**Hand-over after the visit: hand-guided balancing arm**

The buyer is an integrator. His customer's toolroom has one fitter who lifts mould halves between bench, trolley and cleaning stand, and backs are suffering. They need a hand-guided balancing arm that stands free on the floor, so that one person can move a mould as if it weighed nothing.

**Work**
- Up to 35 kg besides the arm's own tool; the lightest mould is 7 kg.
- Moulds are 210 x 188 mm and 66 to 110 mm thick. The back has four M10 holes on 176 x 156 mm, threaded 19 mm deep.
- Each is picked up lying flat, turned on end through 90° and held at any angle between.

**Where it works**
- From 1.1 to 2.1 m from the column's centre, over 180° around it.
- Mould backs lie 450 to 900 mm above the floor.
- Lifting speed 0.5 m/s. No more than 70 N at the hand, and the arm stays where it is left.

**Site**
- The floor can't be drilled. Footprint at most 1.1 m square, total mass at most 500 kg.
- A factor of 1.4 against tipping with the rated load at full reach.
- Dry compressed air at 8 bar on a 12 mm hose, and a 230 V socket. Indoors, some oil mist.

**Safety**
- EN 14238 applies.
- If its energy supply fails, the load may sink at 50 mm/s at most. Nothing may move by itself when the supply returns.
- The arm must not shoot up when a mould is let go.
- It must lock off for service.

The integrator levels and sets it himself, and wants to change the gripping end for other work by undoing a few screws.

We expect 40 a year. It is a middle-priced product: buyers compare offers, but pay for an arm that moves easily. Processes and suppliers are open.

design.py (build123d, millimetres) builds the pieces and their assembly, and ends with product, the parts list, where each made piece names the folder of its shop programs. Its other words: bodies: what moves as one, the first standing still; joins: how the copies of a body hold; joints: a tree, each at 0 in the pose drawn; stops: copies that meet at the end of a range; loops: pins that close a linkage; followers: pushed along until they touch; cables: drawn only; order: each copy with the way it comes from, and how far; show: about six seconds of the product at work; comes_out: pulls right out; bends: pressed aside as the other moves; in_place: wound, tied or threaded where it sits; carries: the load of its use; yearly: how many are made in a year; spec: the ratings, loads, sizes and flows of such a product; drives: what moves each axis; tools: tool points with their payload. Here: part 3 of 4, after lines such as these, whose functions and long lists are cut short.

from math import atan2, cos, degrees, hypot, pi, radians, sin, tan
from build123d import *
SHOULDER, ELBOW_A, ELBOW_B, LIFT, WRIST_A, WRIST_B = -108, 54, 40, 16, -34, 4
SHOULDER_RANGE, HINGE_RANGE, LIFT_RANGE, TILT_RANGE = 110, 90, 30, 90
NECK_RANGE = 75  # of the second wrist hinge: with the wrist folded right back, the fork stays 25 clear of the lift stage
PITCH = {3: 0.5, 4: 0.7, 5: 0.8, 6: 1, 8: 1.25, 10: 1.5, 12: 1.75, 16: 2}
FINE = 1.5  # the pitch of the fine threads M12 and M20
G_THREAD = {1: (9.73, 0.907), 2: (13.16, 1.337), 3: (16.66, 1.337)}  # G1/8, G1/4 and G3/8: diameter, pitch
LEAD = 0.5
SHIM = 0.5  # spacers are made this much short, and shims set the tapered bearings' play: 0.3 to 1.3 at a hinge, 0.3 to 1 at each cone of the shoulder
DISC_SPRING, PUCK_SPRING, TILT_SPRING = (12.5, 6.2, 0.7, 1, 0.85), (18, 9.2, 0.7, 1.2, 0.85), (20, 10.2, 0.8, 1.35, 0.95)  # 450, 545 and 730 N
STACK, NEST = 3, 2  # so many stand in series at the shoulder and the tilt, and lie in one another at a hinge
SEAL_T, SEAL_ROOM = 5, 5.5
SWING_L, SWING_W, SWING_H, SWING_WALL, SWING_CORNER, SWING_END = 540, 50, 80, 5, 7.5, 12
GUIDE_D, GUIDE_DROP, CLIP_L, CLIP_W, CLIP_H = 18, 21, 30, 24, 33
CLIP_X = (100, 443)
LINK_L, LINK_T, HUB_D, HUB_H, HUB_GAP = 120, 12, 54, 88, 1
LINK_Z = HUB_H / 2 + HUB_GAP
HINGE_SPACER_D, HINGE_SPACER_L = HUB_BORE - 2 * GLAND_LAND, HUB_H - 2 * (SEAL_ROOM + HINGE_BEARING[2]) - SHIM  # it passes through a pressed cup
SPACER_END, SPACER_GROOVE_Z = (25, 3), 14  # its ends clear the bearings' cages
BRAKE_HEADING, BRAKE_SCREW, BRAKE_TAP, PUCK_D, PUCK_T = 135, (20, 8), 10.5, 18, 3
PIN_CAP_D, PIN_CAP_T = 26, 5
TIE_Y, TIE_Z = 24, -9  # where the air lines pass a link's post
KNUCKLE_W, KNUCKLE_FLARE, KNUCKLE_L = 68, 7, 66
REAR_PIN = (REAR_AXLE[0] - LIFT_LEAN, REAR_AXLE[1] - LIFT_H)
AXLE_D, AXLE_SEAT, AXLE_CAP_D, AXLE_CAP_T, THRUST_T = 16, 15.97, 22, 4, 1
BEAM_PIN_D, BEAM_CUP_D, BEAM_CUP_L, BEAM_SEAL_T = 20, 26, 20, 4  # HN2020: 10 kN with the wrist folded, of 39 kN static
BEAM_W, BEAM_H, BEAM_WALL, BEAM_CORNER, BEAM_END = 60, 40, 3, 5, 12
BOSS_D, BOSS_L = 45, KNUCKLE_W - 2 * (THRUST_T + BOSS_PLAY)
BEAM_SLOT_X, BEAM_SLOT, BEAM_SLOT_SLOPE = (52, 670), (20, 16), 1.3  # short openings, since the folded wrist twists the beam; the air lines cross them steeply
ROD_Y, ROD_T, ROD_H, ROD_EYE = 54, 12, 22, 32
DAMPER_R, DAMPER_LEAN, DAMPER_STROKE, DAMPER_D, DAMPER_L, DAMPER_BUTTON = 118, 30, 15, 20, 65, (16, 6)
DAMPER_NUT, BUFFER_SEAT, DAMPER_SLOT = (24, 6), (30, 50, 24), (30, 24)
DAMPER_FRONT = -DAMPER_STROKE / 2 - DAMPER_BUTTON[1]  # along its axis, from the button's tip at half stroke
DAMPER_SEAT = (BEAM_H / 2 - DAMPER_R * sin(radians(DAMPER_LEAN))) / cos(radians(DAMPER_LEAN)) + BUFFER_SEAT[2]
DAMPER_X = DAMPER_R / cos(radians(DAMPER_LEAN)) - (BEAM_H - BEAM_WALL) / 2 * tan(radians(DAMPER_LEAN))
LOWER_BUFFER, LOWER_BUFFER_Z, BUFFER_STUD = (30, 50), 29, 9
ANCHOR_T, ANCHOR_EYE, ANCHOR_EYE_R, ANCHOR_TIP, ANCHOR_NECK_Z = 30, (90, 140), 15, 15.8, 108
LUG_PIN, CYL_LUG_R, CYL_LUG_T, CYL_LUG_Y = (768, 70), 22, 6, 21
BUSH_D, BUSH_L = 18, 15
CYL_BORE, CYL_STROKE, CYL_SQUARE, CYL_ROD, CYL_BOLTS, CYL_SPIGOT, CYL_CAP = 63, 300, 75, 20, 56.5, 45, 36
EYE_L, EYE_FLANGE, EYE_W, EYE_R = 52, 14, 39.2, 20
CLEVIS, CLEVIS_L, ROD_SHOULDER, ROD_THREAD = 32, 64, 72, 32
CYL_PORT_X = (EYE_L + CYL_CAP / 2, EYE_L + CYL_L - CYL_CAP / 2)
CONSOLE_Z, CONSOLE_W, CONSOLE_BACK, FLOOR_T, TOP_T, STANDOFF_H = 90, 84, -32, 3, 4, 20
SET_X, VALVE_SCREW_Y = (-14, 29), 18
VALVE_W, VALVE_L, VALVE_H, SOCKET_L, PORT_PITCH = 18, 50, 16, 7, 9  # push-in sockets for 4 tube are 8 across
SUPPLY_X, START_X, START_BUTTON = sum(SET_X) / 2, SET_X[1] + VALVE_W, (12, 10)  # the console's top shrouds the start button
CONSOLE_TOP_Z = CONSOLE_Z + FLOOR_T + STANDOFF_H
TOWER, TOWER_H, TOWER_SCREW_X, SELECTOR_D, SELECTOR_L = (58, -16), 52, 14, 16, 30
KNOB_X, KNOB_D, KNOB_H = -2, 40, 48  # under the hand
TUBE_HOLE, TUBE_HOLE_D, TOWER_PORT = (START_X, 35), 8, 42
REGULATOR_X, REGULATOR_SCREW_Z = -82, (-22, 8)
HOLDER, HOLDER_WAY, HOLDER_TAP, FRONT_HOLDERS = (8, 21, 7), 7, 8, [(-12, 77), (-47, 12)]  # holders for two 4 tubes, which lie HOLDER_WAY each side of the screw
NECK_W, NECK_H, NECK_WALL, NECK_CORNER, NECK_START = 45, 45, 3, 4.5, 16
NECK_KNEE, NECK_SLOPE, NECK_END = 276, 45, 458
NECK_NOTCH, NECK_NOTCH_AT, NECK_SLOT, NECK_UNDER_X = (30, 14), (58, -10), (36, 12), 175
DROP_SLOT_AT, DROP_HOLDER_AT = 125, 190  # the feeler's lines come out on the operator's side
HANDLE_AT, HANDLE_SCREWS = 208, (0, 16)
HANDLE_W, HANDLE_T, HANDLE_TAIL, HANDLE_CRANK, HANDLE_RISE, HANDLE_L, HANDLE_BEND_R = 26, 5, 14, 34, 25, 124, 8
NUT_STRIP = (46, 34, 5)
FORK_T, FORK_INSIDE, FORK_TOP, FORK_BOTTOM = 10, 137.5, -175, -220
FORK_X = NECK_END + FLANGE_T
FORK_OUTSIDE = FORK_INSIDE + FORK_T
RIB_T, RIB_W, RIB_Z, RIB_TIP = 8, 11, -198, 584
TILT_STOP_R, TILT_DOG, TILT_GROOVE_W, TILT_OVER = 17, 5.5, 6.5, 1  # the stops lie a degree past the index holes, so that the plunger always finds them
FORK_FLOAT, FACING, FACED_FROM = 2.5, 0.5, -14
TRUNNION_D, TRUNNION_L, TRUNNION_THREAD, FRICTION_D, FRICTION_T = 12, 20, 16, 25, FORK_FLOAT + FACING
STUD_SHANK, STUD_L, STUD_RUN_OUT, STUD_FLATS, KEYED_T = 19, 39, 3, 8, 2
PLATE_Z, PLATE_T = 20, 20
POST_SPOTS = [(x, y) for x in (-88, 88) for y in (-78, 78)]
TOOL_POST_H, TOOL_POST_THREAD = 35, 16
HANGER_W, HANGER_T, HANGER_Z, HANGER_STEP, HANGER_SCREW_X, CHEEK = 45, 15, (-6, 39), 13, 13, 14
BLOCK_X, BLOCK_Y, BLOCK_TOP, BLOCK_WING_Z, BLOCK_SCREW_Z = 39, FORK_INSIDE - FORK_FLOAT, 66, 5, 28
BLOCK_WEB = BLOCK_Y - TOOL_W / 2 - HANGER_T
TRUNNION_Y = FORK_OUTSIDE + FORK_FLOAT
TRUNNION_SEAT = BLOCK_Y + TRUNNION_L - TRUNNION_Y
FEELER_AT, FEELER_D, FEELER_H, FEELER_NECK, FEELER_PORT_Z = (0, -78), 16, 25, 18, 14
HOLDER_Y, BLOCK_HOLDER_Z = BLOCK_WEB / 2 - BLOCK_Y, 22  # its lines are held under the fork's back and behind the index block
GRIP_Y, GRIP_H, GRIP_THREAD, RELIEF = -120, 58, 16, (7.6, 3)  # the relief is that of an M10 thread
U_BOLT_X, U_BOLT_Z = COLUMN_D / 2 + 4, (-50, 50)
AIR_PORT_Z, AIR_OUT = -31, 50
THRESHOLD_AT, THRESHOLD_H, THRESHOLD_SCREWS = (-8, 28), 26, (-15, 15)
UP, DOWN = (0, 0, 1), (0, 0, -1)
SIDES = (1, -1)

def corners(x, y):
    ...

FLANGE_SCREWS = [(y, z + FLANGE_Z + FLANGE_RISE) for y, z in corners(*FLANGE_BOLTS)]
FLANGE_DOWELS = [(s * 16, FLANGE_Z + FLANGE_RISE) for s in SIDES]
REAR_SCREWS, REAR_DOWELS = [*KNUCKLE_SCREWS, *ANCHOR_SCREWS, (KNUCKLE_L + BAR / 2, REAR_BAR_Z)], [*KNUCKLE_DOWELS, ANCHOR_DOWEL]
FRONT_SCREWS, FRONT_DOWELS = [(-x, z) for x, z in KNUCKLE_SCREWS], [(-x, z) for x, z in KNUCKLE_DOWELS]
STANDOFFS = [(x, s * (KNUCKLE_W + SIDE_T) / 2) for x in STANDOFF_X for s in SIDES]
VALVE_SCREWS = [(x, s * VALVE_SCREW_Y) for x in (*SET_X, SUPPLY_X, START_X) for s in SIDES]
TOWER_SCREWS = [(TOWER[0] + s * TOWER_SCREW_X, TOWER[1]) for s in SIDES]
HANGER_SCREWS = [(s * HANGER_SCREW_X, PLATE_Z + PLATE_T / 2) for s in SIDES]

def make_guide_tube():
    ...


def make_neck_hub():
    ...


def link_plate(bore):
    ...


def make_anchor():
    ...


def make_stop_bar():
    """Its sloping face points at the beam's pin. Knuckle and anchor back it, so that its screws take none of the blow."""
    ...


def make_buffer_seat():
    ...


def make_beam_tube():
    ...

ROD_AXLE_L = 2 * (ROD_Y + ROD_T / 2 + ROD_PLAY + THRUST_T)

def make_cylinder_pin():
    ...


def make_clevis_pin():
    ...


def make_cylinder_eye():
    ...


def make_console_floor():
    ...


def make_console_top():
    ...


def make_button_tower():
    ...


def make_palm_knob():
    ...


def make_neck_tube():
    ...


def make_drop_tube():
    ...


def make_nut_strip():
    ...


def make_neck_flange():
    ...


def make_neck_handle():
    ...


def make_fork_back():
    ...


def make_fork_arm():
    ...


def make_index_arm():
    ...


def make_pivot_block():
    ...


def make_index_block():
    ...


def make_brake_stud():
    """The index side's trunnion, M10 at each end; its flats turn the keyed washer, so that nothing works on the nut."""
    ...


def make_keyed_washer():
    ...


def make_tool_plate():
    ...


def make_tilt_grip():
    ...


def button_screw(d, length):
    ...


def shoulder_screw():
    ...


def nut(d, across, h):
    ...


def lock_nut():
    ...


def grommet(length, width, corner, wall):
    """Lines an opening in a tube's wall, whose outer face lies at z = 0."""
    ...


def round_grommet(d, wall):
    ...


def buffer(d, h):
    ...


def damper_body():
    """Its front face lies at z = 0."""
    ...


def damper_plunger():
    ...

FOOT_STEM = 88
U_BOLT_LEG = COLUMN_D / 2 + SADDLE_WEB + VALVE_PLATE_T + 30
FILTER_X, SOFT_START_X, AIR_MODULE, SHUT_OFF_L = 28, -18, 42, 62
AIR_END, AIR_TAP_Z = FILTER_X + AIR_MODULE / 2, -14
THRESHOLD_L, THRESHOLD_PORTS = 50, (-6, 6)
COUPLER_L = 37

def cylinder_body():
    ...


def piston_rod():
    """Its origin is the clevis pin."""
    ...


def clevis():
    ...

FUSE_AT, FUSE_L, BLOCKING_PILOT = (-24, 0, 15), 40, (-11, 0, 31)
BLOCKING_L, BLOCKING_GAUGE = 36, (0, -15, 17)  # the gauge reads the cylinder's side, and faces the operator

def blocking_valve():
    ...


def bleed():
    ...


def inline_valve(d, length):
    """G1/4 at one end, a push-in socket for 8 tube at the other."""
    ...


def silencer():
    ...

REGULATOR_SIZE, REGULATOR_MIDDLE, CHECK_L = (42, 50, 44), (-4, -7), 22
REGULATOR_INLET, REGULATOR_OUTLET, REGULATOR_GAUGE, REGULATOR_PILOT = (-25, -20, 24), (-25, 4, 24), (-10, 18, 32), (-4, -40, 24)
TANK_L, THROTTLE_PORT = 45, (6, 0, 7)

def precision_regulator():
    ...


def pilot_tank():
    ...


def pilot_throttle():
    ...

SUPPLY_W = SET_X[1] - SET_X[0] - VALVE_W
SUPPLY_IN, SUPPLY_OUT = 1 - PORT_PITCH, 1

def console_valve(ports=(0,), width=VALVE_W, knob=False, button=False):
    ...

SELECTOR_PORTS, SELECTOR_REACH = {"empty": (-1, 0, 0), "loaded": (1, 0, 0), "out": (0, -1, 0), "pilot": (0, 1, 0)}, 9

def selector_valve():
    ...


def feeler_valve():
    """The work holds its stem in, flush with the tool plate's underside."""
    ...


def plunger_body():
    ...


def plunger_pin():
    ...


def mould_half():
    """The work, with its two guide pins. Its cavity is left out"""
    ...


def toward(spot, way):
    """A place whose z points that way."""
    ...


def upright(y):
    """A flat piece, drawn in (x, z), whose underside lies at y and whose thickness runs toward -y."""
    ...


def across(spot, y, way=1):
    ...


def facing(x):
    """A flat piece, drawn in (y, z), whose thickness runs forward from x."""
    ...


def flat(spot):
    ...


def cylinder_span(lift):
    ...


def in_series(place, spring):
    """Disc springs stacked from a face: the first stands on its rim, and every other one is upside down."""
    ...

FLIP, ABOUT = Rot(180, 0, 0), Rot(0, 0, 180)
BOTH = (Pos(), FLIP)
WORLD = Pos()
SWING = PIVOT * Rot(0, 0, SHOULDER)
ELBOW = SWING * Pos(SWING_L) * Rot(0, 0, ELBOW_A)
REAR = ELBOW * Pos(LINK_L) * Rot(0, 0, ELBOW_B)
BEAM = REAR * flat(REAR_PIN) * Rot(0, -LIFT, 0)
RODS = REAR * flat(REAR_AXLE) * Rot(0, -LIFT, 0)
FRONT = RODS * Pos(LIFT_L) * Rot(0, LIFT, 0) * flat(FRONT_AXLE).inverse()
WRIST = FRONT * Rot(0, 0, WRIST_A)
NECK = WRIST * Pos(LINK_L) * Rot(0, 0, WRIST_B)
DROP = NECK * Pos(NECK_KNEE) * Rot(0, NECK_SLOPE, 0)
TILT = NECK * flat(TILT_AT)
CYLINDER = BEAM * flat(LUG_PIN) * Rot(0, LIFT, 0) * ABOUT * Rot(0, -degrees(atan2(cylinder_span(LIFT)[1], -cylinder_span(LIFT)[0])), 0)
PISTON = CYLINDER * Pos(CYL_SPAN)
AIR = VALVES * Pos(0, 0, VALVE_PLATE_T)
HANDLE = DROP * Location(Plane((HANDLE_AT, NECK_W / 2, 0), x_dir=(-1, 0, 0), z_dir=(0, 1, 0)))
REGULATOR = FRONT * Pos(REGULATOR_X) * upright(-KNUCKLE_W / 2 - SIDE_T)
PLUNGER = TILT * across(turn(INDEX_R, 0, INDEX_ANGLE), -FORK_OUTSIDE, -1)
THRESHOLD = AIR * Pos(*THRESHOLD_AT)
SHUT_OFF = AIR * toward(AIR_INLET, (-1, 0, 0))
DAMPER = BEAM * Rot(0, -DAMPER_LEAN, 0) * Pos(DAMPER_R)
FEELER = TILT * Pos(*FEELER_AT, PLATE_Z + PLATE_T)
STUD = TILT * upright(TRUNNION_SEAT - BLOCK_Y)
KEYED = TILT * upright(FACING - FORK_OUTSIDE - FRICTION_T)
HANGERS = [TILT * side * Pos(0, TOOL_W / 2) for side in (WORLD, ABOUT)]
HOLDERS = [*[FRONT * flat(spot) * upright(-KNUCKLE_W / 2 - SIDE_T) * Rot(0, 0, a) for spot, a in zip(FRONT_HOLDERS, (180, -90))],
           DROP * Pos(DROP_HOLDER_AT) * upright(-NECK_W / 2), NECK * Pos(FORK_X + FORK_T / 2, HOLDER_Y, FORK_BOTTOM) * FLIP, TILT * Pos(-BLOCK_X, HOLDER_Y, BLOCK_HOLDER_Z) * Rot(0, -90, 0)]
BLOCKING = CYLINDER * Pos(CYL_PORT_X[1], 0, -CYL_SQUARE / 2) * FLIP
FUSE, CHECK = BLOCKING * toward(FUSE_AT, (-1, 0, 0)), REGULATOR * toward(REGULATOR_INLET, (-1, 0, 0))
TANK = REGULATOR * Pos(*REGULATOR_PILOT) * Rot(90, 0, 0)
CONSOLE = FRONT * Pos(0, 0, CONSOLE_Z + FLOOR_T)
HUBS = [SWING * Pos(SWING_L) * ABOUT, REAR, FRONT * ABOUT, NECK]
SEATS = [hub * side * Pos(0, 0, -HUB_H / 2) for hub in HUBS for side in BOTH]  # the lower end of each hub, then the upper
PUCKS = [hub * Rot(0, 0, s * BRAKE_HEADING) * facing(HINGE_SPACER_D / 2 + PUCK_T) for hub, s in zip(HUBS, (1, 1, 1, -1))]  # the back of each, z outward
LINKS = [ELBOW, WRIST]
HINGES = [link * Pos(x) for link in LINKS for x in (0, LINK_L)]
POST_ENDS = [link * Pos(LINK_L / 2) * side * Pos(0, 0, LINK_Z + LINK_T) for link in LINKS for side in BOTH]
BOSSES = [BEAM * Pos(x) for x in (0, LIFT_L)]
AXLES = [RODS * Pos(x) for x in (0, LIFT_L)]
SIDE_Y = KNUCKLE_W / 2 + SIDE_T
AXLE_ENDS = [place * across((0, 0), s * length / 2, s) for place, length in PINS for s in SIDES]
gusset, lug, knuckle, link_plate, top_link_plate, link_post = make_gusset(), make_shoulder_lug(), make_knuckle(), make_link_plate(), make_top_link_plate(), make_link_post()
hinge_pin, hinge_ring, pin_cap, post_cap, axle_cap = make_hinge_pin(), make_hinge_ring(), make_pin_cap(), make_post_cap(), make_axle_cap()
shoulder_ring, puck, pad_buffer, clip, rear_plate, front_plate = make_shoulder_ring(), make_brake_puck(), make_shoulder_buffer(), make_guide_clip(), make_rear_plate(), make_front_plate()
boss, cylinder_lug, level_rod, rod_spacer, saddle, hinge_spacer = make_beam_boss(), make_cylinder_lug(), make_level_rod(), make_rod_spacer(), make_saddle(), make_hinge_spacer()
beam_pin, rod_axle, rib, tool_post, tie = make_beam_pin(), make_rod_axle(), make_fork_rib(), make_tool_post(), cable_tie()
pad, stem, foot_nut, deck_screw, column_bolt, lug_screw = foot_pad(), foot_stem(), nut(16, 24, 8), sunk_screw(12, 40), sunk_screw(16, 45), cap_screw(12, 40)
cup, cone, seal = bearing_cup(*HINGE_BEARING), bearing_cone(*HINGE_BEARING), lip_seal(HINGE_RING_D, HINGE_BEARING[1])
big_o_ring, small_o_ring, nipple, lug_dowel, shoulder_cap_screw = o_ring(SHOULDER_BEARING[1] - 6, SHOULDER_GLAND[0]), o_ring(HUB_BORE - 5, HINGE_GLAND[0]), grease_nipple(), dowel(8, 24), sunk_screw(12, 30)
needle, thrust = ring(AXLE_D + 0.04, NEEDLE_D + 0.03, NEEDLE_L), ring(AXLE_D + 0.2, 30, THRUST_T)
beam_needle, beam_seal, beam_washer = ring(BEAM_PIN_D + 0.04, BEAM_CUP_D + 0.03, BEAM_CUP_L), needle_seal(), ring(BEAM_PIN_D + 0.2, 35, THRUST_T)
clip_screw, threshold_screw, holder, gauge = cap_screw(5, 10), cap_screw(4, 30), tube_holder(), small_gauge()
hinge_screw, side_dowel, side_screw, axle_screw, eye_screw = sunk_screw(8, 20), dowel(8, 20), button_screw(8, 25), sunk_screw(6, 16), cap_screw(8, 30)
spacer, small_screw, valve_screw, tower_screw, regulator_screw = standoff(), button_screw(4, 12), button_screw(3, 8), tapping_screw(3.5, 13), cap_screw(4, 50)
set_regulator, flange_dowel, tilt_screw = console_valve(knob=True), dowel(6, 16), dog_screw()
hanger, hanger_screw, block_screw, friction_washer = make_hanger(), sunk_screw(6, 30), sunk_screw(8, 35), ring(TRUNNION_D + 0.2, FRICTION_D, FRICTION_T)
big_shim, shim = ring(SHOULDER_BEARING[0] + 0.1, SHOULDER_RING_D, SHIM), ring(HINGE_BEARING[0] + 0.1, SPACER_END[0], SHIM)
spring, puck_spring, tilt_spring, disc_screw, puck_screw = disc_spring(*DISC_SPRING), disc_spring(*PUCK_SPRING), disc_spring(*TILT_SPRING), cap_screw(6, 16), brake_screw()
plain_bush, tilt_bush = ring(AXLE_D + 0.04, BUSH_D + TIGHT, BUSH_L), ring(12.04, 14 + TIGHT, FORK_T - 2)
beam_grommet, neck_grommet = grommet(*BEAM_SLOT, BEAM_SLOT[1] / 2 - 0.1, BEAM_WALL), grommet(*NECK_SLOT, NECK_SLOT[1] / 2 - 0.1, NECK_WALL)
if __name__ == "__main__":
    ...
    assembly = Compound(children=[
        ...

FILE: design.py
        *[SWING * Pos(x, 0, -SWING_H / 2 - 5) * FLIP * clip_screw for x in CLIP_X],  # Clip screw
        SWING * Pos(CLIP_X[0] - CLIP_L / 2, 0, -SWING_H / 2 - GUIDE_DROP) * Rot(0, 90, 0) * make_guide_tube(),  # Guide tube-1
        *[place * Pos(0, 0, SEAL_ROOM) * cup for place in SEATS],  # Hinge cup
        *[place * Pos(0, 0, SEAL_ROOM) * cone for place in SEATS],  # Hinge cone
        *[place * seal for place in SEATS],  # Hinge seal
        *[place * Pos(0, 0, -HUB_GAP) * hinge_ring for place in SEATS[::2]],  # Hinge ring
        *[link * FLIP * Pos(0, 0, LINK_Z) * link_plate for link in LINKS],  # Link plate
        *[link * Pos(0, 0, LINK_Z) * top_link_plate for link in LINKS],  # Top link plate
        *[place * Pos(0, 0, -SHIM / 2) * hinge_spacer for place in HINGES],  # Hinge spacer
        *[place * Pos(0, 0, (HINGE_SPACER_L - SHIM) / 2) * shim for place in HINGES],  # Hinge shim
        *[place * Pos(0, 0, SPACER_GROOVE_Z - SHIM / 2) * small_o_ring for place in HINGES],  # Hinge O-ring
        *[place * FLIP * puck for place in PUCKS],  # Brake puck
        *[place * Pos(0, 0, k * PUCK_SPRING[2]) * puck_spring for place in PUCKS for k in range(NEST)],  # Puck spring

        *[place * Pos(0, 0, (NEST - 1) * PUCK_SPRING[2] + PUCK_SPRING[-1]) * puck_screw for place in PUCKS],  # Puck screw
        *[link * Pos(LINK_L / 2) * link_post for link in LINKS],  # Link post
        *[link * Pos(LINK_L / 2, 0, TIE_Z) * tie for link in LINKS],  # Cable tie
        *[place * post_cap for place in POST_ENDS],  # Post cap
        *[place * Pos(0, 0, PIN_CAP_T) * hinge_screw for place in POST_ENDS],  # Post screw
        *[place * Pos(0, 0, LINK_Z + LINK_T) * hinge_pin for place in HINGES],  # Hinge pin
        *[place * FLIP * Pos(0, 0, LINK_Z + LINK_T) * pin_cap for place in HINGES],  # Pin cap
        *[place * FLIP * Pos(0, 0, LINK_Z + LINK_T + PIN_CAP_T) * hinge_screw for place in HINGES],  # Pin screw
        *[place * knuckle for place in HUBS[1:3]],  # Knuckle
        *[REAR * upright(y) * rear_plate for y in (SIDE_Y, -KNUCKLE_W / 2)],  # Rear plate
        *[FRONT * upright(y) * front_plate for y in (SIDE_Y, -KNUCKLE_W / 2)],  # Front plate
        *[REAR * across(spot, s * SIDE_Y, s) * side_screw for s in SIDES for spot in REAR_SCREWS],  # Rear screw
        *[FRONT * across(spot, s * SIDE_Y, s) * side_screw for s in SIDES for spot in FRONT_SCREWS],  # Front screw
        *[REAR * across(spot, s * SIDE_Y, -s) * side_dowel for s in SIDES for spot in REAR_DOWELS],  # Rear dowel
        *[FRONT * across(spot, s * SIDE_Y, -s) * side_dowel for s in SIDES for spot in FRONT_DOWELS],  # Front dowel
        REAR * make_anchor(),  # Anchor-1
        REAR * across(ANCHOR_EYE, -BUSH_L / 2) * plain_bush,  # Anchor bush-1
        REAR * flat(REAR_SCREWS[-1]) * make_stop_bar(),  # Stop bar-1
        FRONT * toward((-KNUCKLE_L, 0, LOWER_BUFFER_Z), (-1, 0, 0)) * buffer(*LOWER_BUFFER),  # Lower buffer-1
        BEAM * make_beam_tube(),  # Beam tube-1
        *[place * upright(0) * boss for place in BOSSES],  # Beam boss
        *[BEAM * flat(LUG_PIN) * upright(y) * cylinder_lug for y in (CYL_LUG_Y + CYL_LUG_T, -CYL_LUG_Y)],  # Cylinder lug
        *[place * beam_grommet for place in (BEAM * Pos(BEAM_SLOT_X[0], 0, BEAM_H / 2), BEAM * Pos(BEAM_SLOT_X[1]) * upright(-BEAM_W / 2))],  # Beam grommet
        DAMPER * Pos(0, 0, DAMPER_SEAT) * make_buffer_seat(),  # Buffer seat-1
        DAMPER * Pos(0, 0, DAMPER_FRONT) * damper_body(),  # Upper buffer-1
        DAMPER * Pos(0, 0, DAMPER_FRONT) * damper_plunger(),  # Buffer plunger-1
        DAMPER * Pos(0, 0, DAMPER_SEAT) * nut(DAMPER_D, *DAMPER_NUT),  # Buffer nut-1
        *[place * across((0, 0), s * (BOSS_L / 2 - LEAD - BEAM_SEAL_T), -s) * beam_needle for place in BOSSES for s in SIDES],  # Beam needle bearing
        *[place * across((0, 0), s * (BOSS_L / 2 - LEAD), -s) * beam_seal for place in BOSSES for s in SIDES],  # Beam seal
        *[place * Pos(0, 0, -BOSS_D / 2) * FLIP * nipple for place in BOSSES],  # Beam nipple
        *[place * across((0, 0), s * BOSS_L / 2, s) * beam_washer for place in BOSSES for s in SIDES],  # Beam washer
        *[place * upright(0) * beam_pin for place in BOSSES],  # Beam pin
        *[place * upright(0) * rod_axle for place in AXLES],  # Rod axle
        *[place * across((0, 0), s * SIDE_Y, s) * rod_spacer for place in AXLES for s in SIDES],  # Rod spacer
        *[RODS * side * upright(ROD_T / 2 - ROD_Y) * level_rod for side in BOTH[::-1]],  # Level rod
        *[place * across((0, 0), s * (ROD_Y - ROD_T / 2), s) * needle for s in SIDES for place in AXLES],  # Rod needle bearing
        *[place * across((0, 0), s * ROD_AXLE_L / 2, -s) * thrust for place in AXLES for s in SIDES],  # Rod washer
        *[place * pin_cap for place in AXLE_ENDS[:4]],  # Beam cap
        *[place * Pos(0, 0, PIN_CAP_T) * hinge_screw for place in AXLE_ENDS[:4]],  # Beam screw
        *[place * axle_cap for place in AXLE_ENDS[4:6] + AXLE_ENDS[10:]],  # Axle cap
        *[place * axle_cap for place in AXLE_ENDS[6:10]],  # Rod cap
        *[place * Pos(0, 0, AXLE_CAP_T) * axle_screw for place in AXLE_ENDS[4:]],  # Axle screw
        CYLINDER * cylinder_body(),  # Cylinder-1
        PISTON * piston_rod(),  # Piston rod-1
        PISTON * toward((-ROD_SHOULDER, 0, 0), (1, 0, 0)) * foot_nut,  # Rod nut-1
        PISTON * clevis(),  # Clevis-1
        PISTON * upright(0) * make_clevis_pin(),  # Clevis pin-1
        CYLINDER * make_cylinder_eye(),  # Cylinder eye-1
        *[CYLINDER * toward((EYE_L - EYE_FLANGE, y, z), (-1, 0, 0)) * eye_screw for y, z in corners(CYL_BOLTS, CYL_BOLTS)],  # Eye screw
        *[CYLINDER * across((0, 0), s * (EYE_W / 2 - LEAD), -s) * plain_bush for s in SIDES],  # Eye bush
        *[CYLINDER * across((0, 0), s * (CYL_LUG_Y - THRUST_T), s) * thrust for s in SIDES],  # Eye washer
        CYLINDER * upright(0) * make_cylinder_pin(),  # Cylinder pin-1
        CYLINDER * Pos(CYL_PORT_X[0], 0, -CYL_SQUARE / 2) * FLIP * silencer(),  # Silencer-1
        BLOCKING * blocking_valve(),  # Blocking valve-1
        BLOCKING * Pos(0, 0, BLOCKING_L) * bleed(),  # Bleed-1
        BLOCKING * toward(BLOCKING_GAUGE, (0, -1, 0)) * gauge,  # Cylinder gauge-1
        FUSE * inline_valve(20, FUSE_L),  # Flow fuse-1
        REGULATOR * precision_regulator(),  # Precision regulator-1
        *[REGULATOR * Pos(0, z, REGULATOR_SIZE[2]) * regulator_screw for z in REGULATOR_SCREW_Z],  # Regulator screw
        CHECK * inline_valve(16, CHECK_L),  # Check valve-1
        REGULATOR * toward(REGULATOR_GAUGE, (0, 1, 0)) * gauge,  # Balance gauge-1
        TANK * pilot_tank(),  # Pilot tank-1
        TANK * Pos(0, 0, TANK_L) * pilot_throttle(),  # Pilot throttle-1
        FRONT * Pos(0, 0, CONSOLE_Z) * make_console_floor(),  # Console floor-1
        *[CONSOLE * Pos(x) * set_regulator for x in SET_X],  # Set regulator
        CONSOLE * Pos(SUPPLY_X) * console_valve((SUPPLY_IN, SUPPLY_OUT), SUPPLY_W),  # Supply block-1
        CONSOLE * Pos(START_X) * console_valve(button=True),  # Start valve-1
        *[FRONT * Pos(x, y, CONSOLE_Z) * FLIP * valve_screw for x, y in VALVE_SCREWS],  # Valve screw
        *[CONSOLE * Pos(x, y) * spacer for x, y in STANDOFFS],  # Standoff
        FRONT * Pos(0, 0, CONSOLE_TOP_Z) * make_console_top(),  # Console top-1
        FRONT * Pos(*TUBE_HOLE, CONSOLE_Z + FLOOR_T) * round_grommet(TUBE_HOLE_D, FLOOR_T),  # Floor grommet-1
        FRONT * Pos(*TUBE_HOLE, CONSOLE_TOP_Z + TOP_T) * round_grommet(TUBE_HOLE_D, TOP_T),  # Top grommet-1
        *[FRONT * Pos(x, y, CONSOLE_TOP_Z + TOP_T) * small_screw for x, y in STANDOFFS],  # Console screw
        FRONT * Pos(*TOWER, CONSOLE_TOP_Z + TOP_T) * make_button_tower(),  # Button tower-1
        *[FRONT * Pos(x, y, CONSOLE_TOP_Z) * FLIP * tower_screw for x, y in TOWER_SCREWS],  # Tower screw
        FRONT * Pos(*TOWER, CONSOLE_TOP_Z + TOP_T + TOWER_H) * selector_valve(),  # Selector valve-1
        FRONT * Pos(*TOWER, CONSOLE_TOP_Z) * FLIP * button_screw(4, 35),  # Selector screw-1
        FRONT * Pos(KNOB_X, 0, CONSOLE_TOP_Z + TOP_T) * make_palm_knob(),  # Palm knob-1
        FRONT * Pos(KNOB_X, 0, CONSOLE_TOP_Z) * FLIP * button_screw(6, 16),  # Knob screw-1
        HUBS[3] * make_neck_hub(),  # Neck hub-1
        NECK * make_neck_tube(),  # Neck tube-1
        DROP * make_drop_tube(),  # Drop tube-1
        NECK * facing(NECK_END) * make_neck_flange(),  # Neck flange-1
        NECK * flat(NECK_NOTCH_AT) * FLIP * upright(-NECK_W / 2) * grommet(*NECK_NOTCH, 4, NECK_WALL),  # Notch grommet-1
        *[place * neck_grommet for place in (NECK * Pos(NECK_UNDER_X, 0, -NECK_H / 2) * FLIP, DROP * Pos(DROP_SLOT_AT) * upright(-NECK_W / 2))],  # Neck grommet
        *[place * holder for place in HOLDERS],  # Tube holder
        *[place * Pos(0, 0, HOLDER[2]) * small_screw for place in HOLDERS],  # Holder screw
        HANDLE * Pos(0, 0, -NECK_WALL - NUT_STRIP[2]) * make_nut_strip(),  # Nut strip-1
        HANDLE * make_neck_handle(),  # Neck handle-1
        *[HANDLE * Pos(x, 0, HANDLE_T) * small_screw for x in HANDLE_SCREWS],  # Handle screw
        NECK * facing(FORK_X) * make_fork_back(),  # Fork back-1
        *[NECK * facing(FORK_X + FORK_T) * Pos(y, z) * hinge_screw for y, z in FLANGE_SCREWS],  # Flange screw
        *[NECK * facing(NECK_END) * Pos(y, z) * flange_dowel for y, z in FLANGE_DOWELS],  # Flange dowel
        TILT * upright(FORK_OUTSIDE) * make_fork_arm(),  # Fork arm-1
        TILT * upright(-FORK_INSIDE) * make_index_arm(),  # Index arm-1
        *[NECK * Pos(0, 0, RIB_Z) * side * Pos(0, 0, -RIB_T / 2) * rib for side in BOTH],  # Fork rib
        *[TILT * across((0, 0), s * (FORK_INSIDE + 1), s) * tilt_bush for s in SIDES],  # Tilt bush
        *[TILT * upright(y) * friction_washer for y in (-BLOCK_Y, FACING - FORK_OUTSIDE)],  # Friction washer
        STUD * make_brake_stud(),  # Brake stud-1
        KEYED * make_keyed_washer(),  # Keyed washer-1
        *[place * tilt_spring for place in in_series(KEYED * Pos(0, 0, KEYED_T), TILT_SPRING)],  # Tilt spring
        KEYED * Pos(0, 0, KEYED_T + STACK * TILT_SPRING[-1]) * lock_nut(),  # Tilt nut-1
        *[TILT * across((0, -TILT_STOP_R), s * FORK_OUTSIDE, s) * tilt_screw for s in SIDES],  # Tilt stop screw
        PLUNGER * plunger_body(),  # Plunger body-1
        PLUNGER * plunger_pin(),  # Plunger pin-1
        TILT * across((0, 0), TRUNNION_Y) * shoulder_screw(),  # Trunnion screw-1
        TILT * make_pivot_block(),  # Pivot block-1
        TILT * make_index_block(),  # Index block-1
        *[TILT * across((0, BLOCK_SCREW_Z), s * (BLOCK_Y - PIN_CAP_T), s) * pin_cap for s in SIDES],  # Block cap
        *[TILT * across((0, BLOCK_SCREW_Z), s * BLOCK_Y, s) * block_screw for s in SIDES],  # Block screw
        *[place * hanger for place in HANGERS],  # Hanger
        *[place * across(spot, HANGER_T) * hanger_screw for place in HANGERS for spot in HANGER_SCREWS],  # Hanger screw
        TILT * Pos(0, GRIP_Y, BLOCK_TOP) * make_tilt_grip(),  # Tilt grip-1
        TILT * make_tool_plate(),  # Tool plate-1
        FEELER * feeler_valve(),  # Feeler valve-1
        *[TILT * Pos(x, y, PLATE_Z + PLATE_T) * tool_post for x, y in POST_SPOTS],  # Tool post
        TILT * mould_half(),  # Mould half-1
    ])


# ---------------------------------------------------------------- the product

def at(place, x=0, y=0, z=0):
    return [round(v, 3) for v in (place * Pos(x, y, z)).position]


def way(place, x=0, y=0, z=0):
    return [round(v, 6) for v in ((place * Pos(x, y, z)).position - place.position).normalized()]


def copies(name, *numbers):
    return [f"{name}-{n}" for n in numbers]


def run(name, first, last):
    return copies(name, *range(first, last + 1))


def made(name, material, finish, folder=None, **more):
    return {name: {"folder": folder or name.lower().replace(" ", "_"), "material": material, "finish": finish, **more}}


def bought(name, what, finish=None, **more):
    return {name: {"bought": what, **({"finish": finish} if finish else {}), **more}}


def thread(male, d, start, end, pitch=None):
    return {"male": male, "d": d, "pitch": pitch or PITCH[d], "from": list(start), "to": list(end)}


def g_thread(male, size, spot, way, length):
    d, pitch = G_THREAD[size]
    return thread(male, d, spot, [a + length * b for a, b in zip(spot, way)], pitch)


def put(names, place=WORLD, way_in=UP, travel=60):
    return {"put": [names] if isinstance(names, str) else names, "from": way(place, *way_in), "travel": travel}


def group(name, first, *steps):
    return {"group": name, "steps": [{"put": [first]}, *steps]}


def sides(place, travel, *pairs):
    """Steps that put the first half of each list on from the left, and the other half from the right."""
    return [put(names[k * len(names) // 2:(k + 1) * len(names) // 2], place, (0, s, 0), travel) for names in pairs for k, s in enumerate(SIDES)]


def hub_steps(n):
    """The cups go in first. Spacer and shims follow through the upper one, so that the play is set by lifting a cone."""
    low, high, puck = 2 * n - 1, 2 * n, PUCKS[n - 1]
    return [put([f"Hinge cup-{low}", f"Hinge cone-{low}"], way_in=DOWN, travel=40), put(f"Hinge seal-{low}", way_in=DOWN, travel=40), put(f"Hinge ring-{n}", way_in=DOWN, travel=20), put(f"Hinge cup-{high}", travel=40),
            group(f"spacer {n}", f"Hinge spacer-{n}", put(f"Hinge O-ring-{n}", travel=25)), put(f"@spacer {n}", travel=80),
            *[put(name, travel=40) for name in (f"Hinge shim-{n}", f"Hinge cone-{high}", f"Hinge seal-{high}")], *[put(name, puck, UP, 25) for name in brake_parts(n)]]


def shoulder_steps(n, cap, way_in):
    return [*[put(names, way_in=way_in, travel=45) for names in (f"Shoulder ring-{n}", f"Shoulder shim-{n}", [f"Shoulder cup-{n}", f"Shoulder cone-{n}"])],
            group(f"cap {n}", cap, put(f"Shoulder O-ring-{n}", way_in=way_in, travel=15)), put(f"@cap {n}", way_in=way_in, travel=20), put(f"Shoulder screw-{n}", way_in=way_in, travel=40)]


def link_group(name, n):
    return group(name, f"Link post-{n}", put(f"Top link plate-{n}", travel=40), put(f"Link plate-{n}", way_in=DOWN, travel=40),
                 *[put(f"Post {part}-{k}", way_in=way_in, travel=30) for k, way_in in ((2 * n - 1, UP), (2 * n, DOWN)) for part in ("cap", "screw")])


def plate_steps(place, name, n, dowels, screws):
    """An upright's side plates, with the level rods' axle between them."""
    return [*sides(place, 40, run(f"{name} dowel", 1, dowels)), put(f"{name} plate-1", place, LEFT, 40), put(f"Rod axle-{n}", place, RIGHT, 130), put(f"{name} plate-2", place, RIGHT, 40),
            *sides(place, 40, run(f"{name} screw", 1, screws))]


def pin_steps(n):
    return [put(f"Hinge pin-{n}", travel=130), put(f"Pin cap-{n}", way_in=DOWN, travel=20), put(f"Pin screw-{n}", way_in=DOWN, travel=30)]


def holder_steps(n):
    return [put(f"{name}-{n}", HOLDERS[n - 1], UP, 20) for name in ("Tube holder", "Holder screw")]


def caps(n):
    """The two caps of the lift stage's pin n, and their screws."""
    return [names[2 * n - 2:2 * n] for names in (run("Beam cap", 1, 4) + run("Axle cap", 1, 2) + run("Rod cap", 1, 4) + run("Axle cap", 3, 4), run("Beam screw", 1, 4) + run("Axle screw", 1, 8))]


def cap_steps(place, n):
    return sides(place, 30, *caps(n))


def axle_ends(*pins):
    return [c for n in pins for pair in caps(n) for c in pair]


def hub_parts(n):
    return run("Hinge cup", 2 * n - 1, 2 * n) + run("Hinge seal", 2 * n - 1, 2 * n)


def brake_parts(n):
    return [f"Brake puck-{n}", *run("Puck spring", NEST * (n - 1) + 1, NEST * n), f"Puck screw-{n}"]


def link_parts(n):
    return [*[f"{name}-{n}" for name in ("Link post", "Link plate", "Top link plate", "Cable tie")],
            *[c for name in ("Post cap", "Post screw", "Hinge pin", "Hinge spacer", "Hinge shim", "Hinge O-ring", "Hinge ring", "Pin cap", "Pin screw") for c in run(name, 2 * n - 1, 2 * n)],
            *run("Hinge cone", 4 * n - 3, 4 * n)]


def hinge(name, on, moves, place, axis, span=None, drawn=0, **more):
    return {"name": name, "type": "hinge", "on": on, "moves": moves, "at": at(place), "axis": way(place, *axis), **({"range": [-span - drawn, span - drawn]} if span else {}), **more}


def line(d, finish, *stretches):
    """An air line. Each stretch is a body, its place, and points (x, y, z, direction) there."""
    return {"d": d, "finish": finish, "through": [[body, at(place, *p[:3]), way(place, *p[3])] for body, place, *points in stretches for p in points]}


S235, S355, CRMO, TURNING, CASE_STEEL = "mild steel S235", "structural steel S355", "alloy steel 42CrMo4", "free-cutting steel 11SMnPb30", "case-hardening steel 16MnCr5"
AL, AL_HARD, AL_SHEET, POM, PU, STAINLESS = "aluminium 6061-T6", "aluminium 7075-T6", "aluminium 5052-H32", "acetal (POM)", "TPU", "stainless steel 303"
PHENOLIC = "phenolic laminate"
BLUE, YELLOW, BLACK, SILVER, DARK = "#1f4585 paint", "#e8950c paint", "#24252c paint", "#b4b9c4 paint", "blackened steel"
AIR_UNIT = "air preparation unit G1/4: hose coupler, lockable venting shut-off, soft-start valve, filter regulator with mist separator and gauge"
CYLINDER_UNIT = f"low-friction pneumatic cylinder ISO 15552, {CYL_BORE} x {CYL_STROKE}, adjustable end cushioning"
SET_UNIT = "manifold on a supply block, push-in 4: two miniature relieving regulators with back flow, 0.5 to 7 bar, and a self-holding 3/2 push-button valve that drops out under 4 bar"
DAMPER_UNIT = f"hydraulic shock absorber M{DAMPER_D} x {FINE}, stroke {DAMPER_STROKE}, 150 J in an emergency, with return spring and fixed stop"
RAISE, FORWARD, BACK, LEFT, RIGHT = (0, -1, 0), (1, 0, 0), (-1, 0, 0), (0, 1, 0), (0, -1, 0)
HINGE_NAMES = (("elbow", ELBOW_A, HINGE_RANGE, "Elbow hub-1"), ("elbow 2", ELBOW_B, HINGE_RANGE, "Knuckle-1"), ("wrist", WRIST_A, HINGE_RANGE, "Knuckle-2"), ("wrist 2", WRIST_B, NECK_RANGE, "Neck hub-1"))
DRAG = [[f"Brake puck-{n}", f"Hinge spacer-{n}"] for n in range(1, len(HUBS) + 1)]

# The rod side of the cylinder pulls; its lever about the beam's rear pin gives the lifting torque with the bars level.
PULL_PER_BAR = pi * (CYL_BORE ** 2 - CYL_ROD ** 2) / 40
TORQUE_PER_BAR = PULL_PER_BAR * (hypot(*cylinder_span(-0.5)) - hypot(*cylinder_span(0.5))) / radians(1) / 1000

# Air is the only supply: dry, 7 bar, about 200 l/min at full lifting speed. There is no electric rail, and no valve holds the work: it is screwed on.
#   hose (12) -> coupler, shut-off, soft-start valve, filter regulator -> main line (8, it loses 0.15 bar) -> check valve -> precision regulator
#   precision regulator -> cylinder line (8) -> flow fuse -> blocking valve -> rod side and its gauge; the cap side breathes through a silencer
#   filter regulator -> threshold valve and its 0.8 orifice -> pilot line (4) -> supply block -> both set regulators, the start valve and the feeler valve
#   regulator "empty" or "loaded" -> selector -> throttle -> tank -> pilot of the precision regulator
#   feeler valve -> signal line (4) -> selector's pilot;  start valve -> blocking valve's pilot
# Balance: the selector is pushed for "loaded" and pulled for "empty". One regulator always feeds the tank and makes up what leaks; the throttle spreads a change over 3 to 4 s.
# Release: once the work stands 1.5 off the tool plate, with ten turns of the thumb screws still to undo, the feeler throws the selector to "empty" and holds it there.
# Were the work to tear off all the same, the arm would rise at up to 2.8 m/s, and the upper buffer would stop it.
# Faults: with the supply under 6.2 bar, or a 4 tube open, the pilot line falls and the start valve drops out. The blocking valve then shuts the cylinder off
# and bleeds it through 0.4, so that the load sinks at about 25 mm/s until it stands, and the cylinder's gauge goes to nought; the tank vents back through its regulator.
# When the air comes back the tank follows the selector first, and nothing moves until the start button is pressed.
TOWER_PORT_Z = CONSOLE_TOP_Z + TOP_T + TOWER_PORT
GUIDE_Z = -SWING_H / 2 - GUIDE_DROP
MAIN_SIDE, PILOT_SIDE = -2.4, 4.2  # the two lines lie side by side in the guide tube and the beam


def port(x):
    """The mouth of a socket of one of the console's valves, on the front upright."""
    return x, -VALVE_L / 2 - SOCKET_L, CONSOLE_Z + FLOOR_T + VALVE_H / 2


def selector_port(name):
    x, y, _ = way_out = SELECTOR_PORTS[name]
    return TOWER[0] + x * (SELECTOR_REACH + SOCKET_L), TOWER[1] + y * (SELECTOR_REACH + SOCKET_L), TOWER_PORT_Z, way_out


def held(body, n, side):
    """The stretch of a line through one way of a tube holder."""
    return body, HOLDERS[n - 1], *[(x * HOLDER[0] / 2, side * HOLDER_WAY, HOLDER[2] / 2, FORWARD) for x in (-1, 1)]


def console_line(*points):
    return line(4, "black rubber", ("front upright", FRONT, *points))


def up_the_column(y, out):
    return [("frame", WORLD, (96, -20, 500 + 2 * out, (-0.5, 0.7, 0.6)), (35 + out / 2, 60 + out, 590 + out, (-0.9, 0.4, 0.8)), (-55 - out, 48 + out, 700, (-0.6, -0.5, 1)), (-98 - out, -22, 800, (-0.2, -0.4, 1))),
            ("swing link", SWING, (44, y, GUIDE_Z - 44, (0.15, 0, 1)), (CLIP_X[0] - CLIP_L / 2, y, GUIDE_Z, FORWARD), (CLIP_X[1] + CLIP_L / 2, y, GUIDE_Z, FORWARD))]


def through_the_beam(y):
    past = BEAM_W / 2 - 11 if y > 0 else 11 - BEAM_W / 2  # beside the upper buffer's tail
    return [("rear upright", REAR, (REAR_PIN[0], y, REAR_PIN[1] + 45, FORWARD)),
            ("beam", BEAM, (BEAM_SLOT_X[0], y, (BEAM_H - BEAM_WALL) / 2, (1, 0, -BEAM_SLOT_SLOPE)), (DAMPER_X + 5, past, -2, FORWARD), (BEAM_SLOT_X[1] - 90, 0, y, FORWARD),
             (BEAM_SLOT_X[1], (BEAM_WALL - BEAM_W) / 2, y, (1, -BEAM_SLOT_SLOPE, 0)))]


def feeler_line(side, *start):
    """From the console round one side of the wrist, through the gooseneck and under the fork to the feeler valve. Hanging loops give the 100 that the folded wrist takes, and the 60 of the tilt."""
    z, y, across_slot, loop, way_y = TIE_Z, 2.5 * side, side * 2.3, side * 54, HOLDER_Y - side * HOLDER_WAY
    notch = [(26, 30, z, (1, -0.05, 0)), (NECK_NOTCH_AT[0], NECK_W / 2 - 1.5, z, (1, -0.5, 0)), (120, y, 0, FORWARD)]
    under = [(30, -31, z, (1, 0, -0.3)), (90, -22, -NECK_H / 2 - 8, (1, 0.4, -0.2)), (135, y, -NECK_H / 2 - 10, FORWARD), (NECK_UNDER_X, y, 1.5 - NECK_H / 2, (1, 0, 0.6))]
    return line(4, "black rubber",
                ("front upright", FRONT, *start, (-42, loop, 56, (-0.5, 0, -1)), (-60, loop, -10, DOWN), (-60, loop, -48, DOWN), (-46, loop, -62, FORWARD), (-32, loop, -48, UP),
                 (-31, side * 49, -27, (0.1, -side * 0.3, 1)), (-12, side * 38, z, (1, -side * 0.1, 0))),
                ("wrist link", WRIST, (LINK_L / 2, side * TIE_Y, z, FORWARD), (LINK_L - 20, side * 29, z, (1, side * 0.2, 0))),
                ("gooseneck", NECK, *(notch if side > 0 else under), (NECK_KNEE - 30, y, 0, FORWARD)),
                ("gooseneck", DROP, (40, y, across_slot, FORWARD), (DROP_SLOT_AT, 1.5 - NECK_W / 2, across_slot, (1, -0.5, 0)), (DROP_SLOT_AT + 28, -NECK_W / 2 - 7, side * 4, FORWARD)),
                held("gooseneck", 3, side), ("gooseneck", NECK, (432 + side * 4, -70 - side * 4, -186, (0.1, -1, -1))), held("gooseneck", 4, side),
                ("gooseneck", TILT, (-178, way_y, -20, (0.2, 0, -1)), (-150, way_y, -48, FORWARD), (-76, way_y, -48, FORWARD), (-47, way_y, -18, UP)), held("tool", 5, -side),
                ("tool", FEELER, (-46 - side * 3, -22 - side * 3, FEELER_PORT_Z + side * PORT_PITCH / 2, LEFT), (-FEELER_D / 2 - SOCKET_L, 0, FEELER_PORT_Z + side * PORT_PITCH / 2, FORWARD)))

THRESHOLD_IN, THRESHOLD_OUT = [(THRESHOLD_L / 2 + SOCKET_L, y, THRESHOLD_H / 2) for y in THRESHOLD_PORTS]
AIR_LINES = [
    line(12, "#55565e plastic", ("frame", SHUT_OFF, (0, 0, SHUT_OFF_L + COUPLER_L, UP)),
         ("frame", WORLD, (-192, -58, 376, (-0.15, 1, -0.45)), (-152, 52, 318, (0.6, 1, -0.6)), (0, 215, 160, (1, 1, -0.6)), (150, 395, 139, (0.7, 1, 0)), (220, 495, 60, (0.7, 1, -1.2)), (320, 600, 7, (1, 0.8, 0)))),
    line(8, "#4a4448 plastic", ("frame", AIR, (AIR_END + SOCKET_L, AIR_PORT_Z, AIR_OUT, FORWARD)), ("frame", WORLD, (112, -92, 425, (0.2, 0.5, 0.9))), *up_the_column(MAIN_SIDE, 0),
         ("elbow link", ELBOW, (5, -8, -102, (1, -0.4, -0.4))), ("rear upright", REAR, (-30, MAIN_SIDE, -114, (1, 0, 0.2))), *through_the_beam(MAIN_SIDE),
         ("front upright", CHECK, (0, 0, CHECK_L, DOWN))),
    # The cylinder line hangs in a bow on the beam's far side, which gives what the raised arm takes
    line(8, "#8a8c96 plastic", ("front upright", REGULATOR, (REGULATOR_OUTLET[0] - SOCKET_L, *REGULATOR_OUTLET[1:], BACK)),
         ("cylinder", CYLINDER, (90, 110, -40, (1, 0.2, -0.8)), (170, 80, -75, (1, -1, 0)), (280, 0, -56, FORWARD)), ("cylinder", FUSE, (0, 0, FUSE_L, DOWN))),
    line(4, "black rubber", ("frame", AIR, (AIR_END + SOCKET_L, AIR_TAP_Z, AIR_OUT, FORWARD), (80, 4, 32, (0, 1, -1))), ("frame", THRESHOLD, (*THRESHOLD_IN, BACK))),
    # The pilot line passes round the elbow; its loop on the rear plate gives what the folded elbow takes
    line(4, "black rubber", ("frame", THRESHOLD, (*THRESHOLD_OUT, FORWARD)), ("frame", AIR, (96, 44, 10, (0.7, 0.5, -0.5))), *up_the_column(PILOT_SIDE, 7),
         ("swing link", SWING, (492, 28, -44, (1, 0.4, 1)), (528, 36, -12, (1, 0.4, 0.3))), ("elbow link", ELBOW, (LINK_L / 2, TIE_Y, TIE_Z, FORWARD)),
         ("rear upright", REAR, (12, 38, -10, (1, 0.1, -0.1)), (36, 50, -40, (0.3, 0, -1)), (50, 52, -140, DOWN), (26, 52, -172, BACK), (-6, 50, -140, (-0.2, -0.1, 1)), (-16, 26, -104, (0, -1, 0.3))),
         *through_the_beam(PILOT_SIDE), ("front upright", FRONT, (-215, -62, -72, (1, -0.7, 1.1)), (-135, -96, -4, (1, -0.2, 0.9)), (-45, -94, 82, (1, 0.2, 0.6)), (*port(SUPPLY_X + SUPPLY_IN), LEFT))),
    line(4, "#8a8c96 plastic", ("front upright", FRONT, (*port(START_X), RIGHT), (36, -66, 88, (-0.8, -1, -0.4)), (-30, -104, 74, (-1, -0.2, -0.4)), (-125, -102, 20, (-1, 0.2, -0.6))),
         ("cylinder", CYLINDER, (140, 36, -62, (1, -0.4, -0.1)), (260, 0, -68, FORWARD)), ("cylinder", BLOCKING, (BLOCKING_PILOT[0] - SOCKET_L, *BLOCKING_PILOT[1:], FORWARD))),
    console_line(selector_port("empty"), (22, -35, 149, (-0.5, -1, -0.7)), (-6, -62, 116, (-0.6, 0.2, -1)), (*port(SET_X[0]), LEFT)),
    console_line(selector_port("loaded"), (TOWER[0] + 36, TOWER[1] - 14, TOWER_PORT_Z - 20, (0, -0.7, -1)), (62, -66, 114, (-1, -0.2, -0.3)), (*port(SET_X[1]), LEFT)),
    line(4, "black rubber", ("front upright", FRONT, selector_port("out"), (TOWER[0], -52, 136, DOWN), (TOWER[0], -50, 96, (-0.1, 0.1, -1)), (30, -SIDE_Y - HOLDER[2] / 2, 70, BACK)),
         held("front upright", 1, 1), held("front upright", 2, 1), ("front upright", FRONT, (-40, -SIDE_Y - HOLDER[2] / 2, -62, DOWN)),
         ("front upright", TANK, (THROTTLE_PORT[0] + SOCKET_L, 0, TANK_L + THROTTLE_PORT[2], BACK))),
    feeler_line(1, selector_port("pilot"), (*TUBE_HOLE, TOWER_PORT_Z - 32, DOWN), (*TUBE_HOLE, CONSOLE_Z, DOWN), (26, 46, 73, (-1, 0.3, 0)), (-15, 52, 73, BACK)),
    feeler_line(-1, (*port(SUPPLY_X + SUPPLY_OUT), RIGHT), (-2, -56, 84, (-0.7, -0.1, -0.8))),
]

product = {
    "name": "Hand-guided balancing arm, 35 kg",
    "yearly": 40,
    "pieces": {
        **made("Base plate", S235, BLUE), **made("Deck plate", S235, BLUE),
        **made("Foot plate", S235, YELLOW), **made("Gusset", S235, YELLOW), **made("Column tube", S355, YELLOW), **made("Shoulder pad", S235, YELLOW),
        **made("Valve plate", S235, BLACK), **made("Saddle", AL, BLACK),
        **made("Shoulder lug", S355, "#33364a paint"), **made("Shoulder pin", CRMO, "steel"), **made("Shoulder ring", TURNING, DARK), **made("Shoulder cap", TURNING, DARK),
        **made("Brake cap", TURNING, DARK), **made("Brake disc", PHENOLIC, "black plastic"), **made("Brake puck", PHENOLIC, "black plastic"),
        **made("Shoulder buffer", PU, "#d9a441 plastic"),
        **made("Shoulder hub", S355, BLACK), **made("Swing tube", S355, BLACK), **made("Elbow hub", S355, BLACK, "hinge_hub"),
        **made("Guide clip", "ABS", "black plastic"), **made("Guide tube", "PVC", "black plastic"),
        **made("Link plate", S355, SILVER), **made("Top link plate", S355, SILVER), **made("Link post", S355, SILVER), **made("Post cap", TURNING, DARK),
        **made("Hinge pin", CRMO, DARK), **made("Pin cap", TURNING, DARK), **made("Hinge ring", TURNING, DARK), **made("Hinge spacer", TURNING, DARK), **made("Knuckle", AL_HARD, "aluminium"),
        **made("Rear plate", AL_HARD, BLACK), **made("Front plate", AL_HARD, BLACK), **made("Anchor", AL, "aluminium"), **made("Stop bar", AL, BLACK),
        **made("Beam tube", S355, BLACK), **made("Beam boss", S355, BLACK), **made("Cylinder lug", S355, BLACK), **made("Buffer seat", S355, BLACK), **made("Level rod", AL_HARD, BLACK),
        **made("Beam pin", CASE_STEEL, "steel"), **made("Rod axle", CASE_STEEL, "steel"), **made("Cylinder pin", CASE_STEEL, "steel"), **made("Clevis pin", CASE_STEEL, "steel"),
        **made("Beam cap", TURNING, "zinc steel", "block_cap"), **made("Axle cap", TURNING, "zinc steel"), **made("Rod cap", TURNING, DARK), **made("Rod spacer", POM, "black plastic"), **made("Cylinder eye", AL, "aluminium"),
        **made("Console floor", AL_SHEET, BLACK), **made("Console top", AL_SHEET, BLACK), **made("Button tower", "ABS", "black plastic"), **made("Palm knob", POM, "black plastic"),
        **made("Neck hub", S355, SILVER), **made("Neck tube", S355, SILVER), **made("Drop tube", S355, SILVER), **made("Neck flange", S355, SILVER),
        **made("Neck handle", S355, BLACK), **made("Nut strip", S355, SILVER),
        **made("Fork back", AL, SILVER), **made("Fork arm", AL, SILVER), **made("Index arm", AL, SILVER), **made("Fork rib", AL, SILVER),
        **made("Pivot block", AL_HARD, BLACK),
        **made("Index block", AL_HARD, BLACK, threads=[thread(False, 10, (0, GRIP_Y, BLOCK_TOP), (0, GRIP_Y, BLOCK_TOP - GRIP_THREAD - 3)),
                                                       thread(False, 10, (0, TRUNNION_SEAT - BLOCK_Y, 0), (0, BLOCK_WEB - BLOCK_Y, 0))]),
        **made("Brake stud", CRMO, "zinc steel", threads=[thread(True, 10, (0, 0, -RELIEF[1]), (0, 0, -TRUNNION_THREAD)), thread(True, 10, (0, 0, STUD_SHANK + STUD_RUN_OUT), (0, 0, STUD_L))]),
        **made("Keyed washer", S355, "zinc steel"), **made("Hanger", S235, DARK),
        **made("Block cap", TURNING, "zinc steel"), **made("Tool plate", AL, "#e2e2e6 paint"),
        **made("Tool post", STAINLESS, "stainless steel", threads=[thread(True, 10, (0, 0, 3 - PLATE_T), (0, 0, -PLATE_T - TOOL_POST_THREAD))]),
        **made("Tilt grip", AL, "aluminium", threads=[thread(True, 10, (0, 0, -3), (0, 0, -GRIP_THREAD))]),
        **bought("Foot pad", "levelling foot M16, pad 50, 15 kN", "black plastic", material="PA6-GF30", grams=30),
        **bought("Foot stem", "levelling foot M16, pad 50, 15 kN", "zinc steel", material="steel", grams=110, threads=[thread(True, 16, (0, 0, 24), (0, 0, FOOT_STEM))]),
        **bought("Foot nut", "ISO4035 M16"), **bought("Deck screw", "ISO10642 M12x40", BLUE),
        **bought("Column bolt", "countersunk socket screw M16 x 45, 10.9", YELLOW, material="steel", grams=85, threads=[thread(True, 16, (0, 0, -9), (0, 0, -45))]),
        **bought("Column cap", "ribbed tube plug 114.3", "black plastic", material="TPE", grams=45),
        **bought("Lower buffer", "polyurethane buffer {} x {}, 95 Shore A, stud M8".format(*LOWER_BUFFER), "black rubber", material=PU, grams=55, threads=[thread(True, 8, (0, 0, 0), (0, 0, -BUFFER_STUD))]),
        **bought("Upper buffer", DAMPER_UNIT, DARK, material="steel", grams=115, threads=[thread(True, DAMPER_D, (0, 0, 0), (0, 0, -DAMPER_L), FINE)]),
        **bought("Buffer plunger", DAMPER_UNIT, DARK, material="steel", grams=15),
        **bought("Buffer nut", "lock nut M20 x 1.5, 24 across flats", DARK, material="steel", grams=9, threads=[thread(False, DAMPER_D, (0, 0, 0), (0, 0, DAMPER_NUT[1]), FINE)]),
        **{k: v for name, size in (("Beam grommet", "20 x 16, wall 3"), ("Neck grommet", "36 x 12, wall 3"), ("Notch grommet", "30 x 14, wall 3"))
           for k, v in bought(name, f"oblong grommet {size}", "black rubber", material="rubber EPDM", grams=1).items()},
        **{k: v for name, wall in (("Floor grommet", FLOOR_T), ("Top grommet", TOP_T))
           for k, v in bought(name, f"open grommet for a hole of {TUBE_HOLE_D}, wall {wall}", "black rubber", material="rubber EPDM", grams=0.2).items()},
        **{k: v for name in ("Shoulder nipple", "Beam nipple")
           for k, v in bought(name, "grease nipple DIN 71412, M6", "zinc steel", material="steel", grams=3, threads=[thread(True, 6, (0, 0, 0), (0, 0, -5.5))]).items()},
        **bought("Lug screw", "ISO4762 M12x40"), **bought("Lug dowel", "ISO2338 8x24"), **bought("Buffer screw", "ISO7380 M4x12"), **bought("Shoulder screw", "ISO10642 M12x30", DARK),
        **bought("Shoulder O-ring", "ORING 49x3.5", material="rubber NBR"), **bought("Hinge O-ring", "ORING 25x2.5", material="rubber NBR"),
        **{k: v for name, size, grams in (("Shoulder shim", "30 x 36", 1.2), ("Hinge shim", "20 x 25", 0.7))
           for k, v in bought(name, f"shim rings {size}, packed in steps of 0.02", "steel", material="spring steel", grams=grams).items()},
        **{k: v for name, series, size, grams in (("Disc spring", "A", DISC_SPRING, 0.5), ("Puck spring", "B", PUCK_SPRING, 1), ("Tilt spring", "B", TILT_SPRING, 1.5))
           for k, v in bought(name, "disc spring DIN 2093 {}, {} x {} x {}, free height {}".format(series, *size), DARK, material="spring steel", grams=grams, flexible=True).items()},
        **bought("Disc screw", "ISO4762 M6x16", DARK),
        **bought("Puck screw", "flat-point socket set screw M20 x 1.5 x 8, with locking patch", DARK, material="steel", grams=16, threads=[thread(True, BRAKE_SCREW[0], (0, 0, 0), (0, 0, BRAKE_SCREW[1]), FINE)]),
        **bought("Shoulder cup", "tapered roller bearing 32006 X, 30 x 55 x 17", "steel", material="bearing steel 100Cr6", grams=60),
        **bought("Shoulder cone", "tapered roller bearing 32006 X, 30 x 55 x 17", "steel", material="bearing steel 100Cr6", grams=110),
        **bought("Hinge cup", "tapered roller bearing 32004 X, 20 x 42 x 15", "steel", material="bearing steel 100Cr6", grams=36),
        **bought("Hinge cone", "tapered roller bearing 32004 X, 20 x 42 x 15", "steel", material="bearing steel 100Cr6", grams=62),
        **bought("Shoulder seal", "lip seal 36 x 48 x 5, NBR", "black rubber", material="rubber NBR", grams=7),
        **bought("Hinge seal", "lip seal 30 x 42 x 5, NBR", "black rubber", material="rubber NBR", grams=6),
        **bought("U-bolt", "U-bolt pipe clamp M8 for 114.3", "zinc steel", material="steel", grams=140, threads=[thread(True, 8, (s * U_BOLT_X, 45 - U_BOLT_LEG, 0), (s * U_BOLT_X, -U_BOLT_LEG, 0)) for s in SIDES]),
        **bought("U-bolt washer", "ISO7089 M8"), **bought("U-bolt nut", "ISO4032 M8"), **bought("Air unit screw", "ISO4762 M5x10"),
        **bought("Filter regulator", AIR_UNIT, "#dcdcd8 paint", material="aluminium", grams=230), **bought("Soft-start valve", AIR_UNIT, "#dcdcd8 paint", material="aluminium", grams=140),
        **bought("Air unit bracket", AIR_UNIT, BLACK, material="aluminium", grams=50), **bought("Regulator knob", AIR_UNIT, "black plastic", material="ABS", grams=45),
        **bought("Filter bowl", AIR_UNIT, "clear", material="PC", grams=25), **bought("Gauge", AIR_UNIT, "black plastic", material="ABS", grams=15),
        **bought("Shut-off valve", AIR_UNIT, "steel", material="brass", grams=150), **bought("Hose coupler", AIR_UNIT, "chrome", material="brass", grams=70),
        **bought("Threshold valve", "3/2 pressure-sequence valve, 2 to 8 bar, set to 6.2, outlet orifice 0.8, push-in 4", BLACK, material="aluminium", grams=90), **bought("Threshold screw", "ISO4762 M4x30", DARK),
        **bought("Cable tie", "cable tie 4.8 x 200, with two small ties as eyes", "black plastic", material="PA6", grams=1, flexible=True),
        **bought("Clip screw", "ISO4762 M5x10"), **bought("Rear dowel", "ISO2338 8x20", DARK), **bought("Front dowel", "ISO2338 8x20", DARK), **bought("Post screw", "ISO10642 M8x20", DARK), **bought("Pin screw", "ISO10642 M8x20", DARK),
        **bought("Rear screw", "ISO7380 M8x25", DARK), **bought("Front screw", "ISO7380 M8x25", DARK), **bought("Beam screw", "ISO10642 M8x20", DARK), **bought("Axle screw", "ISO10642 M6x16", DARK), **bought("Eye screw", "ISO4762 M8x30"),
        **bought("Beam needle bearing", "full-complement drawn cup needle bearing HN2020, 20 x 26 x 20", "steel", material="bearing steel 100Cr6", grams=30),
        **bought("Beam seal", "needle bearing seal G 20 x 26 x 4, NBR", "black rubber", material="rubber NBR", grams=2),
        **bought("Beam washer", "polymer thrust washer 20 x 35 x 1", "black plastic", material=POM, grams=1),
        **bought("Rod needle bearing", "drawn cup needle bearing HK1612, 16 x 22 x 12", "steel", material="bearing steel 100Cr6", grams=12),
        **{k: v for name in ("Rod washer", "Eye washer") for k, v in bought(name, "polymer thrust washer 16 x 30 x 1", "black plastic", material=POM, grams=1).items()},
        **bought("Anchor bush", "wrapped plain bush 16 x 18 x 15, PTFE lined", "bronze", material="bronze", grams=6),
        **bought("Eye bush", "wrapped plain bush 16 x 18 x 15, PTFE lined", "bronze", material="bronze", grams=6),
        **bought("Cylinder", CYLINDER_UNIT, "aluminium", material="aluminium", grams=2350,
                 threads=[thread(False, 8, (EYE_L, y, z), (EYE_L + 20, y, z)) for y, z in corners(CYL_BOLTS, CYL_BOLTS)] + [g_thread(False, 3, (x, 0, -CYL_SQUARE / 2), UP, 12) for x in CYL_PORT_X]),
        **bought("Piston rod", CYLINDER_UNIT, "chrome", material="steel", grams=1180, threads=[thread(True, 16, (-ROD_SHOULDER, 0, 0), (ROD_THREAD - ROD_SHOULDER, 0, 0), 1.5)]),
        **bought("Rod nut", "ISO4035 M16x1.5"),
